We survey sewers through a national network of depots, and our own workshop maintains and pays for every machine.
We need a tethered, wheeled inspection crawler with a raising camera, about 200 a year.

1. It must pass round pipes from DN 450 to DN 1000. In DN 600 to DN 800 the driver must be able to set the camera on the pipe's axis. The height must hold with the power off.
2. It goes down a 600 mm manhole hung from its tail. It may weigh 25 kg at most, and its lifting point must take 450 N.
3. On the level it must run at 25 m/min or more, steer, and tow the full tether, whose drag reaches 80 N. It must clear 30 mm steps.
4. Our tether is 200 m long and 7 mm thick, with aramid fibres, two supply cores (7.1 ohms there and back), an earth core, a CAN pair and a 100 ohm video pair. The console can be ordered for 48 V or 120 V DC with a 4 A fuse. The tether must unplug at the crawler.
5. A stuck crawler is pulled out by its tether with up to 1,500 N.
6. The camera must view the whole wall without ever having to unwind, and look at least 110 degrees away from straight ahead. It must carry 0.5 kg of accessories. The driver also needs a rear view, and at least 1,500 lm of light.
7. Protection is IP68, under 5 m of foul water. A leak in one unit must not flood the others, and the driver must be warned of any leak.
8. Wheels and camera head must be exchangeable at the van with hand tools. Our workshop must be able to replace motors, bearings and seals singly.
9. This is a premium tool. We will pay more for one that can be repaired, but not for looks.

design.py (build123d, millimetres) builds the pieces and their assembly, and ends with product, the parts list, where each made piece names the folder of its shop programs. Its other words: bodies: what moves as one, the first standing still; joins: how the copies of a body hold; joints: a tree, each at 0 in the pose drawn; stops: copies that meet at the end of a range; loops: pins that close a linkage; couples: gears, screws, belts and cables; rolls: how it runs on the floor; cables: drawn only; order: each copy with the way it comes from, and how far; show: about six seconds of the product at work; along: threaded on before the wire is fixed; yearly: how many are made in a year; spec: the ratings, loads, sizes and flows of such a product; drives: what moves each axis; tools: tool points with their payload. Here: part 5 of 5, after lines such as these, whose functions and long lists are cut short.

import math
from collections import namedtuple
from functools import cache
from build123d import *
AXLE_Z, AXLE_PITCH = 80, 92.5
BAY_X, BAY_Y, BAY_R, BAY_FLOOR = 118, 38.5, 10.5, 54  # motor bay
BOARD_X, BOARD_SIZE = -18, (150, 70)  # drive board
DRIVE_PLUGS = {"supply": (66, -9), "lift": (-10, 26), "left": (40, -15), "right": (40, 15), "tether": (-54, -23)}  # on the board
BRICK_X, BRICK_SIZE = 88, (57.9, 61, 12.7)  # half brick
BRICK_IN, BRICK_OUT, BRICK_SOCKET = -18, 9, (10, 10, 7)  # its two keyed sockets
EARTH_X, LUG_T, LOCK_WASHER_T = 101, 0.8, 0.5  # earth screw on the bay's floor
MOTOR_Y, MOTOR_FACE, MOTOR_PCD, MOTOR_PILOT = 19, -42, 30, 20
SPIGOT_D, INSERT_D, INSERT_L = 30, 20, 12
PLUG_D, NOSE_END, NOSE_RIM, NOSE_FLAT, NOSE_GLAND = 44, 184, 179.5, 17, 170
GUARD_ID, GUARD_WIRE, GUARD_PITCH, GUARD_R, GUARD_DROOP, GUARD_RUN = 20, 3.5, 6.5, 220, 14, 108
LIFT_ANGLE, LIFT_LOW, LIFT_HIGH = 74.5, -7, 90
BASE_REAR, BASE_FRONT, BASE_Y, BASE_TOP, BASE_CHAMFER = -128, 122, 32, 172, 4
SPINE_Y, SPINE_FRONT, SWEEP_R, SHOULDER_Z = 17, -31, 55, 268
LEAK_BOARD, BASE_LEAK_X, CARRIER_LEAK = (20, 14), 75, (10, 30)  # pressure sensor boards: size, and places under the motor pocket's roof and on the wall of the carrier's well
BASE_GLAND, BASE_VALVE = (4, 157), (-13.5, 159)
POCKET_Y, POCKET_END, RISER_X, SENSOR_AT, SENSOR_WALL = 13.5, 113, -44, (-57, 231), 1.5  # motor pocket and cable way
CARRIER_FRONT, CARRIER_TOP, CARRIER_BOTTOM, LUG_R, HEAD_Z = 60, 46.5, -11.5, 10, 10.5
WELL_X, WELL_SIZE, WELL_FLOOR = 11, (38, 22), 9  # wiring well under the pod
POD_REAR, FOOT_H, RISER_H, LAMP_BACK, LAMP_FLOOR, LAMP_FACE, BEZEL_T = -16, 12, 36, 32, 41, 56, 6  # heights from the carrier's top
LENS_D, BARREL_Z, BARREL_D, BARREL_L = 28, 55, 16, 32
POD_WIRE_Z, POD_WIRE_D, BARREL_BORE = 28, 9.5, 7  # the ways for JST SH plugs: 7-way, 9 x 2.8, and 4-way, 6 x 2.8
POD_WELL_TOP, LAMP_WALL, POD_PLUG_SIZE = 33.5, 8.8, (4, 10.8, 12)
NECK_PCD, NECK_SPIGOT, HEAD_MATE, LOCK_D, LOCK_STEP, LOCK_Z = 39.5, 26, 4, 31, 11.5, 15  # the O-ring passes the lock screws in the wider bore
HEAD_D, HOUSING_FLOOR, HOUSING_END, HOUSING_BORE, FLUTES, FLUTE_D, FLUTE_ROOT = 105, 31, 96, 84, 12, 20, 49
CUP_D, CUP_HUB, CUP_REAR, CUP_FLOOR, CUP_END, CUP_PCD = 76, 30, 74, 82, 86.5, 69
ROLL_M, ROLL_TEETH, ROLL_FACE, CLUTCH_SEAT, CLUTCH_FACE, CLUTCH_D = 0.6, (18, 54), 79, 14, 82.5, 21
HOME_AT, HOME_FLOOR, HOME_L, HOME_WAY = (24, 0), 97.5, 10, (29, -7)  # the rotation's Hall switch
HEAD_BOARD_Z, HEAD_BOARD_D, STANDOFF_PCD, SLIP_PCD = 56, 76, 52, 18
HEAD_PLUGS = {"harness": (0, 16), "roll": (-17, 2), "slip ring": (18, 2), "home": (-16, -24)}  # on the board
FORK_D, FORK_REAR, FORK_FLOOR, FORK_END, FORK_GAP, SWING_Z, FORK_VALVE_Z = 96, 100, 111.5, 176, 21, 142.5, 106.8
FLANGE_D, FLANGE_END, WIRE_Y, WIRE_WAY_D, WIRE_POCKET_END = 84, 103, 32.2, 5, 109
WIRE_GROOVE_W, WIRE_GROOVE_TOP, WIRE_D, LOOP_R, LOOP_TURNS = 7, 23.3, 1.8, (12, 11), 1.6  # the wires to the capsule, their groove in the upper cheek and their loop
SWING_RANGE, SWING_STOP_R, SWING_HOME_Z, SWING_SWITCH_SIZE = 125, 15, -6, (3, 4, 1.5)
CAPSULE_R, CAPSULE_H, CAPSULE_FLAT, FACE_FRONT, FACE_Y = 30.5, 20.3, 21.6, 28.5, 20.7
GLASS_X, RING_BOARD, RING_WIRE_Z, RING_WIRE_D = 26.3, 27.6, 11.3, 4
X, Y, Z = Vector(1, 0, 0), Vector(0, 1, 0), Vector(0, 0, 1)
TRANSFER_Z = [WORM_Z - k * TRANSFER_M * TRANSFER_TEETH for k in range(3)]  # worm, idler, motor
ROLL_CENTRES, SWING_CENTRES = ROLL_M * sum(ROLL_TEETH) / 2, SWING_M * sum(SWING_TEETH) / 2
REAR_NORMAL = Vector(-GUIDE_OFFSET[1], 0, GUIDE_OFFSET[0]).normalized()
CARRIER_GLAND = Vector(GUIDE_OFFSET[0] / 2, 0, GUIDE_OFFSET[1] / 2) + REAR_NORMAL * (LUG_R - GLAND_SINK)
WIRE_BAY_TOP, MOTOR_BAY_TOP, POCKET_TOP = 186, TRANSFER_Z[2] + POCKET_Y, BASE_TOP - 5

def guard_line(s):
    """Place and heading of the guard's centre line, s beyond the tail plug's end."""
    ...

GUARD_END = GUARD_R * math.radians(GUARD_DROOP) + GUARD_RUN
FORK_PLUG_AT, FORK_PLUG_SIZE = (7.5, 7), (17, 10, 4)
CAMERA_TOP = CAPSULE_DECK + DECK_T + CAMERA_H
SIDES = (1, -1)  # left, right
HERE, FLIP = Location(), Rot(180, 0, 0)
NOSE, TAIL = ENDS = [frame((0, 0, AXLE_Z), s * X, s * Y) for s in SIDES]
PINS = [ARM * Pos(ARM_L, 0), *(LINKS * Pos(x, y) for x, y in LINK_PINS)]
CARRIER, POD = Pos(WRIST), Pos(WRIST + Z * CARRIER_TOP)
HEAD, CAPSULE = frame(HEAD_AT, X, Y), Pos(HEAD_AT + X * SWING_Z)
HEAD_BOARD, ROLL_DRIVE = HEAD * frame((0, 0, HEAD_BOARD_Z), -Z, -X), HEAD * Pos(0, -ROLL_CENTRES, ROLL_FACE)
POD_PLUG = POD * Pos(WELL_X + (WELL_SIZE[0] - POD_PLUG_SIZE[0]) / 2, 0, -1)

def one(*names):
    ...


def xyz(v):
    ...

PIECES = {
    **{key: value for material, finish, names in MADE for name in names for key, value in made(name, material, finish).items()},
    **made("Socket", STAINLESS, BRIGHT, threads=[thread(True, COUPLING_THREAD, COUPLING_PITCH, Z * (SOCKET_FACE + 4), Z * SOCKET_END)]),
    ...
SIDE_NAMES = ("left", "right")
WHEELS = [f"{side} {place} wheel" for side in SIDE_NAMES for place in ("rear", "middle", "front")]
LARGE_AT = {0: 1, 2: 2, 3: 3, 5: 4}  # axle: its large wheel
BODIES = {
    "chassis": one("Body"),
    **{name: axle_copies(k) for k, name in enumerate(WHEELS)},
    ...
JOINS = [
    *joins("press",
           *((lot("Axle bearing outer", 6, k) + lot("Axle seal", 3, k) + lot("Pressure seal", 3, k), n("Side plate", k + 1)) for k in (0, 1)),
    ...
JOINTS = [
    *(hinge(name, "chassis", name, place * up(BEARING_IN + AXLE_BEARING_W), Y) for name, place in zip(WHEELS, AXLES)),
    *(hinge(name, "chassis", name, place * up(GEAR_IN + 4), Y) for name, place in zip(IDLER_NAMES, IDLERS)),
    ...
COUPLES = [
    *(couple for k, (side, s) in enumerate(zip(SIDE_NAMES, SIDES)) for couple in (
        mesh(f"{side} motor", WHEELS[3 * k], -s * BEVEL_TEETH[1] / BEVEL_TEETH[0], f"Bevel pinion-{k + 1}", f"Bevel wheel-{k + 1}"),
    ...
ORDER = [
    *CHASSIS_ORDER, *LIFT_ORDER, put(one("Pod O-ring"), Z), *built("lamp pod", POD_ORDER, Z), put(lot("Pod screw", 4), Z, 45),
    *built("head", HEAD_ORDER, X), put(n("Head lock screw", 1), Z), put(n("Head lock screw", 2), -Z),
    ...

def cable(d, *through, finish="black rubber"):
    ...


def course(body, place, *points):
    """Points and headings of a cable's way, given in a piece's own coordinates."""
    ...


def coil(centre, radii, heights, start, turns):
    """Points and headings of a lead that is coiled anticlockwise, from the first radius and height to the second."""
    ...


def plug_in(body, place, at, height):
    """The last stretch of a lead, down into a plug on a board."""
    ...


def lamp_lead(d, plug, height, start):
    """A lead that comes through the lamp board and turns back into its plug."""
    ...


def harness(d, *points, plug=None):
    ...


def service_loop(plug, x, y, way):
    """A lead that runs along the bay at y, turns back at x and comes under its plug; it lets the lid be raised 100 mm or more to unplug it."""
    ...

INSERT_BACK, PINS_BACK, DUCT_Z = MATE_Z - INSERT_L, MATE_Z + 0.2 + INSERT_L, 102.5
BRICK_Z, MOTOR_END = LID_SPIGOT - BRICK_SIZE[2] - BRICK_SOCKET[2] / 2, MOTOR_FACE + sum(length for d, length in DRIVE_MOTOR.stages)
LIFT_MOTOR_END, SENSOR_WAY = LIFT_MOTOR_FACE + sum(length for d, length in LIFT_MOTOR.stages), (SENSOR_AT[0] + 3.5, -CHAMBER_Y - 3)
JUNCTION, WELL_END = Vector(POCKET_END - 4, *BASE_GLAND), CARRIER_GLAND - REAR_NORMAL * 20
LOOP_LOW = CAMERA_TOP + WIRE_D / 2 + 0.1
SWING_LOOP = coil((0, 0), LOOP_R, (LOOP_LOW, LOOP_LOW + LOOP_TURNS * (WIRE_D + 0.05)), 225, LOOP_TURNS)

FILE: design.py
# Supply rails
#   120 V DC, 3 A: the console's isolated supply and 4 A fuse, through the tether (200 m, 7.1 ohms there and back, 99 V left) and the tail connector to the converter.
#     The console's emergency stop opens it and so cuts every drive. The tether's earth core ends on the body's earth screw.
#     Two thin cores in the tether's lead to the drive board bring it to the brake relay's coil, behind a 47 V Zener diode. Without it the relay's resting contacts put a 3.3 ohm 10 W resistor across each wheel motor.
#   24 V, 12.5 A: the converter, to the drive board. There each branch has its own fuse: 6.3 A for each wheel bridge, 1.5 A for the lift's,
#     1 A for the controller's 5 V regulator, and 2 A for lamp board, head board and both leak boards, through the nose connector and the lift harness. A short out there leaves wheels and lift running.
#     The converter takes no current back: a brake chopper on the drive board, on at 26 V and off at 25.1, burns what the motors return
#   5 V, 0.5 A: the drive board's first regulator, for its controller, the wheels' encoders and the body's absolute pressure sensor; it never leaves the body.
#   5 V, 0.5 A: its second, short-circuit proof, behind the lift's fuse, for the lift's encoder and Hall sensor.
#   5 V, 2 A: the head board's regulator, for its controller, both head motors and their encoders, both home switches, the head's absolute pressure sensor, the zoom camera and the ring of LEDs.
# Loads and inputs
#   Left and right drive motor, 4.2 A: a bridge driver each, with PWM and braking, which chops at 7.9 A; six-core leads, four cores for the encoder.
#     The controller reads both currents and shares 10 A between them, which leaves 2.5 A of the converter for lift, lamp and head.
#   Lift motor, 0.8 A: a third driver, which chops at 0.8 A and so guards the worm wheel, its key and the shaft; its encoder and the Hall sensor, whose polarity tells top from bottom, go to the controller; nose connector, loop and base harness.
#   Roll motor and swing motor: a bridge each on the head board, whose shunts let the controller chop at 0.6 and 0.29 A, that is 1.2 and 0.59 N m, below both clutches.
#     Encoders and home switches go to its controller; each switch reads the driven side of its clutch, so a slip is found and set right at the next pass through zero.
#   Swing motor, zoom camera and ring board: through eleven ways of the slip ring and the fine wires behind it; the swing's home switch, in the fork, has the twelfth.
#   Lamp, 24 V, 1 A, 2000 lm: the lamp board's 13.4 V converter, dimmed from the head board; the rear camera hangs on the lamp board; both through the pod plug and the pigtail.
#   The head board switches the front or the rear camera onto the video pair, which runs with the CAN pair through the lift harness and the drive board to the tether.
#     A line driver on the drive board ends the cameras' 75 ohm line and feeds the tether's 100 ohm pair in balance
#     The leak boards in lift base and carrier tap the harness's 24 V and CAN pair; each has an absolute pressure sensor, a controller and a 5 V regulator of its own.
#     The CAN pair has a TVS array at each of its five board connectors.
CABLES = [
    cable(7, *course("chassis", HERE, ((-360, -100, 3.6), (-0.85, 0.52, 0)), ((-448, -38, 6.5), (-0.79, 0.59, 0.17)), ((-465, -17, 16.5), (-0.25, 0.72, 0.65))),
          *course("chassis", TAIL, *((at, -way) for at, way in map(guard_line, (GUARD_END + 38, GUARD_END - 22, GUARD_END - GUARD_RUN, 0))), (Z * PINS_BACK, -Z))),
    # the loop from the nose to the lift base
    harness(7, ((NOSE_GLAND, 0, AXLE_Z + 10), Z), ((NOSE_GLAND, 0, 127), Z), ((BASE_FRONT + 15, *BASE_GLAND), -X), (JUNCTION, -X)),
    harness(3, ((NOSE_GLAND, 0, AXLE_Z + 11), -Z), ((NOSE_GLAND - 11, 0, AXLE_Z), -X), ((PINS_BACK, 0, AXLE_Z), -X)),
    # chassis
    harness(3, ((-INSERT_BACK, 0, AXLE_Z + 2), X), ((-BAY_X, 0, AXLE_Z + 2), X), ((-72, 0, DUCT_Z + 0.5), X), ((BRICK_X + 14, 0, DUCT_Z + 0.5), X),
            ((BRICK_X + 24, BRICK_IN / 2, (DUCT_Z + BRICK_Z) / 2), (0, -1, 0.5)), ((BRICK_X + 14, BRICK_IN, BRICK_Z), -X), ((BRICK_X + BRICK_SOCKET[0] / 2, BRICK_IN, BRICK_Z), -X)),
    cable(2, *course("chassis", HERE, ((-INSERT_BACK, -3, AXLE_Z + 2), X), ((-BAY_X, -3, AXLE_Z + 2), X), ((-72, -3, DUCT_Z), X), ((MOTOR_END - 35, -3, DUCT_Z), X), ((MOTOR_END - 12, 0, AXLE_Z), -Z),
                     ((MOTOR_END - 12, 0, BAY_FLOOR + 10), -Z), ((EARTH_X - 12, 0, BAY_FLOOR + 1.7), X)), finish="green and yellow plastic"),
    harness(3, ((BRICK_X - BRICK_SOCKET[0] / 2, BRICK_OUT, BRICK_Z), -X), ((BOARD_X + DRIVE_PLUGS["supply"][0] + 9.4, BRICK_OUT, DUCT_Z), -X), plug="supply"),
    harness(3, ((-INSERT_BACK, 4, AXLE_Z + 3), X), ((-BAY_X, 4, AXLE_Z + 3), X), ((-72, 4, DUCT_Z + 0.5), X), *service_loop("tether", -35, 4, X), plug="tether"),
    harness(3, ((INSERT_BACK, -2, AXLE_Z), -X), ((BAY_X, -2, AXLE_Z), -X), ((MOTOR_END - 4, -7, DUCT_Z), -X), *service_loop("lift", -44, -7, -X), plug="lift"),
    *(harness(3, ((MOTOR_END, s * MOTOR_Y, AXLE_Z - 2), X), ((MOTOR_END + 12, s * 26, AXLE_Z + 10), (0, s * 0.4, 1)), ((MOTOR_END - 2, s * 34, DUCT_Z), -X), *service_loop(side, -4, s * 34, -X), plug=side)
      for s, side in zip(SIDES, SIDE_NAMES)),
    # lift base
    harness(2.5, (JUNCTION - Z * 2, -X), ((LIFT_MOTOR_END, 4, TRANSFER_Z[2] - 4), -X)),
    *(harness(1, ((JUNCTION.X, y + 12, JUNCTION.Z), -X), ((0, y, 162), -X), ((-36, y, 173), -X), ((SENSOR_WAY[0], y, WIRE_BAY_TOP + 2), Z), ((SENSOR_WAY[0], y, SENSOR_AT[1] - 4), Z))
      for y in (SENSOR_WAY[1] - 1.1, SENSOR_WAY[1], SENSOR_WAY[1] + 1.1)),
    harness(1.4, (JUNCTION + (0, 2.2, 2), -X), ((BASE_LEAK_X + LEAK_BOARD[0] / 2, 6, POCKET_TOP - 0.8), -X)),
    harness(3.5, (JUNCTION + Z, -X), ((0, 0, 162), -X), ((-30, 0, 173), -X), ((RISER_X, 0, WIRE_BAY_TOP + 1), Z), ((RISER_X, 0, SHOULDER_Z - 8), Z)),
    # the slack bow behind the arm: 177 long between its glands, which are 158 apart with the lift at its top; at the bottom it clears the arm's web on a radius of 18
    cable(6, *course("chassis", HERE, ((RISER_X, 0, SHOULDER_Z - 8), Z), ((RISER_X, 0, SHOULDER_Z + 14), Z)),
          *course("guide links", HERE, ((-104, 0, 388), (0.53, 0, 0.85))),
          *course("carrier", CARRIER, (CARRIER_GLAND + REAR_NORMAL * 14, -REAR_NORMAL), (WELL_END, -REAR_NORMAL))),
    # carrier and pod
    cable(3, *course("carrier", CARRIER, (WELL_END, -REAR_NORMAL), ((15, 0, 26), (0.6, 0, -0.8)), ((34, 0, HEAD_Z), X), ((CARRIER_FRONT + HEAD_MATE - INSERT_L, 0, HEAD_Z), X))),
    cable(1.4, *course("carrier", CARRIER, (WELL_END, -REAR_NORMAL), ((CARRIER_LEAK[0], 1.6 - WELL_SIZE[1] / 2, CARRIER_LEAK[1] + 4), -Y))),
    cable(2.4, *course("carrier", CARRIER, (WELL_END, -REAR_NORMAL), ((8, 3, 31), (0.7, 0, -0.7))), *course("carrier", POD_PLUG, ((-8, 2, -POD_PLUG_SIZE[2] - 8), X), ((0, 0, -POD_PLUG_SIZE[2]), Z))),
    # the pod's pigtail, 150 long, coiled in its well; its seven wires lie side by side in the lamp chamber
    cable(2.4, *course("carrier", POD, ((LAMP_FLOOR + 1.6, 0, POD_WIRE_Z), -X), ((WELL_X + WELL_SIZE[0] / 2, 0, POD_WIRE_Z), -X), *coil((WELL_X - 2, 0), (9, 9), (POD_WIRE_Z - 1, 13), 90, 1.5)),
          *course("carrier", POD_PLUG, ((-7, -3, 10), (0.8, 0.45, -0.4)), ((0, 0, 0), -Z))),
    lamp_lead(1, "pigtail", POD_WIRE_Z, 1.6), lamp_lead(1.4, "rear camera", BARREL_Z + 1.5, LAMP_BACK - LAMP_FLOOR - BARREL_L + 23),
    # head; the lead from its connector is a service loop, 190 long
    cable(3, *course("carrier", HEAD, ((-2, 5, HEAD_MATE + 0.2 + INSERT_L), Z), ((-2, 5, 23), Z), *coil((8, 16), (9.5, 9.5), (HOUSING_FLOOR + 2, 38.2), -90, 1.5),
                     *coil((-12, 16), (9.5, 9.5), (38.2, 38.2), 90, 0.55)), *plug_in("carrier", HEAD_BOARD, HEAD_PLUGS["harness"], 4)),
    cable(1.5, *course("carrier", HEAD, ((5.3, 5.3 - ROLL_CENTRES, ROLL_FACE - 43.7), (1, 1, 0)), ((17, -5, HEAD_BOARD_Z - 19), (0, 1, 0.2))), *plug_in("carrier", HEAD_BOARD, HEAD_PLUGS["roll"], 7)),
    cable(2.4, *course("carrier", HEAD, ((3, 0, HEAD_BOARD_Z - 20), -Z), ((-4.5, 0, HEAD_BOARD_Z - 27.5), -X)), *plug_in("carrier", HEAD_BOARD, HEAD_PLUGS["slip ring"], 7)),
    *(cable(1, *course("carrier", HEAD * Pos(0, y), ((*HOME_AT, HOME_FLOOR - HOME_L), -Z), ((*HOME_AT, CUP_REAR - 1), -Z), ((*HOME_WAY, HEAD_BOARD_Z + 1), -Z), ((*HOME_WAY, HEAD_BOARD_Z - 7), -Z), ((22, -16, HEAD_BOARD_Z - 16), (-0.6, -0.8, 0))),
            *plug_in("carrier", HEAD_BOARD * Pos(0, y), HEAD_PLUGS["home"], 7)) for y in (-1.1, 0, 1.1)),
    # twelve AWG 32 high-flex wires from the slip ring through the spindle to the fork plug, and the swing's home switch beside it
    cable(WIRE_D, *course("fork", HEAD, ((0, 0, HEAD_BOARD_Z + 10.1), Z), ((-1.4, 1.4, FLANGE_END - 5), Z), ((-3.5, -6.3, FLANGE_END + 3.6), (-0.1, -1, 0)), ((4.6, -14.4, FLANGE_END + 3.6), X),
                          ((12.8, -6.3, FLANGE_END + 3.6), Y), ((12.8, FORK_PLUG_AT[1] - FORK_PLUG_SIZE[1] / 2, FLANGE_END + 3.6), Y))),
    *(cable(0.6, *course("fork", HEAD, ((x, SWING_HOME_Z + SWING_SWITCH_SIZE[1] / 2, WIRE_POCKET_END - 0.7), Y), ((x + 1.5, FORK_PLUG_AT[1] - FORK_PLUG_SIZE[1] / 2, WIRE_POCKET_END - 1), Y))) for x in (-0.9, 0, 0.9)),
    # Eleven of them go on through the fork and the upper trunnion into a loose loop, 116 long, between camera and lid. It takes the swing by coiling from a mean radius of 14.7,
    # lying oval in the camera's bay, to one of 9.4, which bends their 0.05 strands by 0.05%.
    cable(WIRE_D, *course("fork", HEAD, ((0.5, FORK_PLUG_AT[1] + FORK_PLUG_SIZE[1] / 2, FLANGE_END + 3.4), Y), ((0, WIRE_Y - 6, FLANGE_END + 3.4), Y), ((0, WIRE_Y + 0.5, FLANGE_END + 9.9), Z),
                          ((0, WIRE_Y + 0.5, SWING_Z - 5.5), Z), ((0.3, WIRE_Y - 5.5, SWING_Z + 0.5), -Y)),
          *course("fork", CAPSULE, ((0.7, 0.7, LOOP_LOW + 5.5), -Z), ((-4.8, 0.7, LOOP_LOW), -X), *SWING_LOOP[:5]),
          *course("capsule", CAPSULE, *SWING_LOOP[5:], ((-12, 11, 14), (-1, -0.2, -0.15)), ((-20, 6, CAMERA_TOP), (-0.6, -0.6, -0.5)))),
    # the leads to the swing motor and the ring board, which stay below the loop
    cable(1, *course("capsule", CAPSULE, ((-3, 13, 7), Y), ((-3, SWING_CENTRES - 5, 7), Y))),
    cable(1, *course("capsule", CAPSULE, ((15.5, 0, CAMERA_TOP - 0.6), X), ((CAPSULE_FLAT, 0, RING_WIRE_Z), X))),
]

product = {
    "name": "Pipe inspection crawler with camera lift",
    "yearly": 200,
    "pieces": PIECES,
    "bodies": BODIES,
    "joins": JOINS,
    "joints": JOINTS,
    "stops": [*({"joint": "lift", "at": angle - LIFT_ANGLE, "between": ["Arm-1", f"Lift stop-{k}"]} for k, angle in ((1, LIFT_LOW), (2, LIFT_HIGH))),
              *({"joint": "head swing", "at": s * SWING_RANGE, "between": ["Capsule-1", "Swing stop-1"]} for s in SIDES)],
    "loops": [{"between": ["guide links", "carrier"], "at": xyz(PINS[2].position), "axis": [0, 1, 0]}],
    "couples": COUPLES,
    "rolls": {"along": [1, 0, 0], "wheels": [[WHEELS[k], f"Tyre-{tyre}"] for k, tyre in LARGE_AT.items()]},
    "drives": [
        *({"joint": WHEELS[3 * k], "by": [f"Drive motor-{k + 1}", f"Drive motor shaft-{k + 1}"], "rated": 7.9, "peak": 15, "speed": 394} for k in (0, 1)),
        {"joint": "lift", "by": one("Lift motor", "Lift motor shaft"), "rated": 15, "peak": 22, "speed": 9},
        {"joint": "head rotation", "by": one("Roll motor", "Roll motor shaft"), "rated": 0.8, "peak": 1.2, "speed": 36},
        {"joint": "head swing", "by": one("Swing motor", "Swing motor shaft"), "rated": 0.4, "peak": 0.6, "speed": 36},
    ],
    "tools": [{"on": "Capsule-1", "at": xyz(CAPSULE.position + X * FACE_FRONT), "payload_kg": 0.5}],
    "cables": CABLES,
    "order": ORDER,
    "show": [
        {"move": {"lift": -75}, "seconds": 1.3}, {"light": True, "seconds": 0.2}, {"move": {"roll": 250}, "seconds": 1.2}, {"move": {"lift": 10}, "seconds": 1.3},
        {"move": {"head swing": -90}, "seconds": 0.7}, {"move": {"head rotation": 360}, "seconds": 1.6}, {"move": {"head swing": 40, "lift": 0}, "seconds": 0.8},
    ],
    "spec": {"grams": 22000, "volts": 120, "watts": 300, "ip": 68,
             "loads": [{"on": "Lifting eye-1", "newtons": 450, "way": [-1, 0, 0]}, {"on": "Tail plug-1", "newtons": 1500, "way": [-1, 0, 0]}, {"in": "Body-1", "bar": 1}]},
}
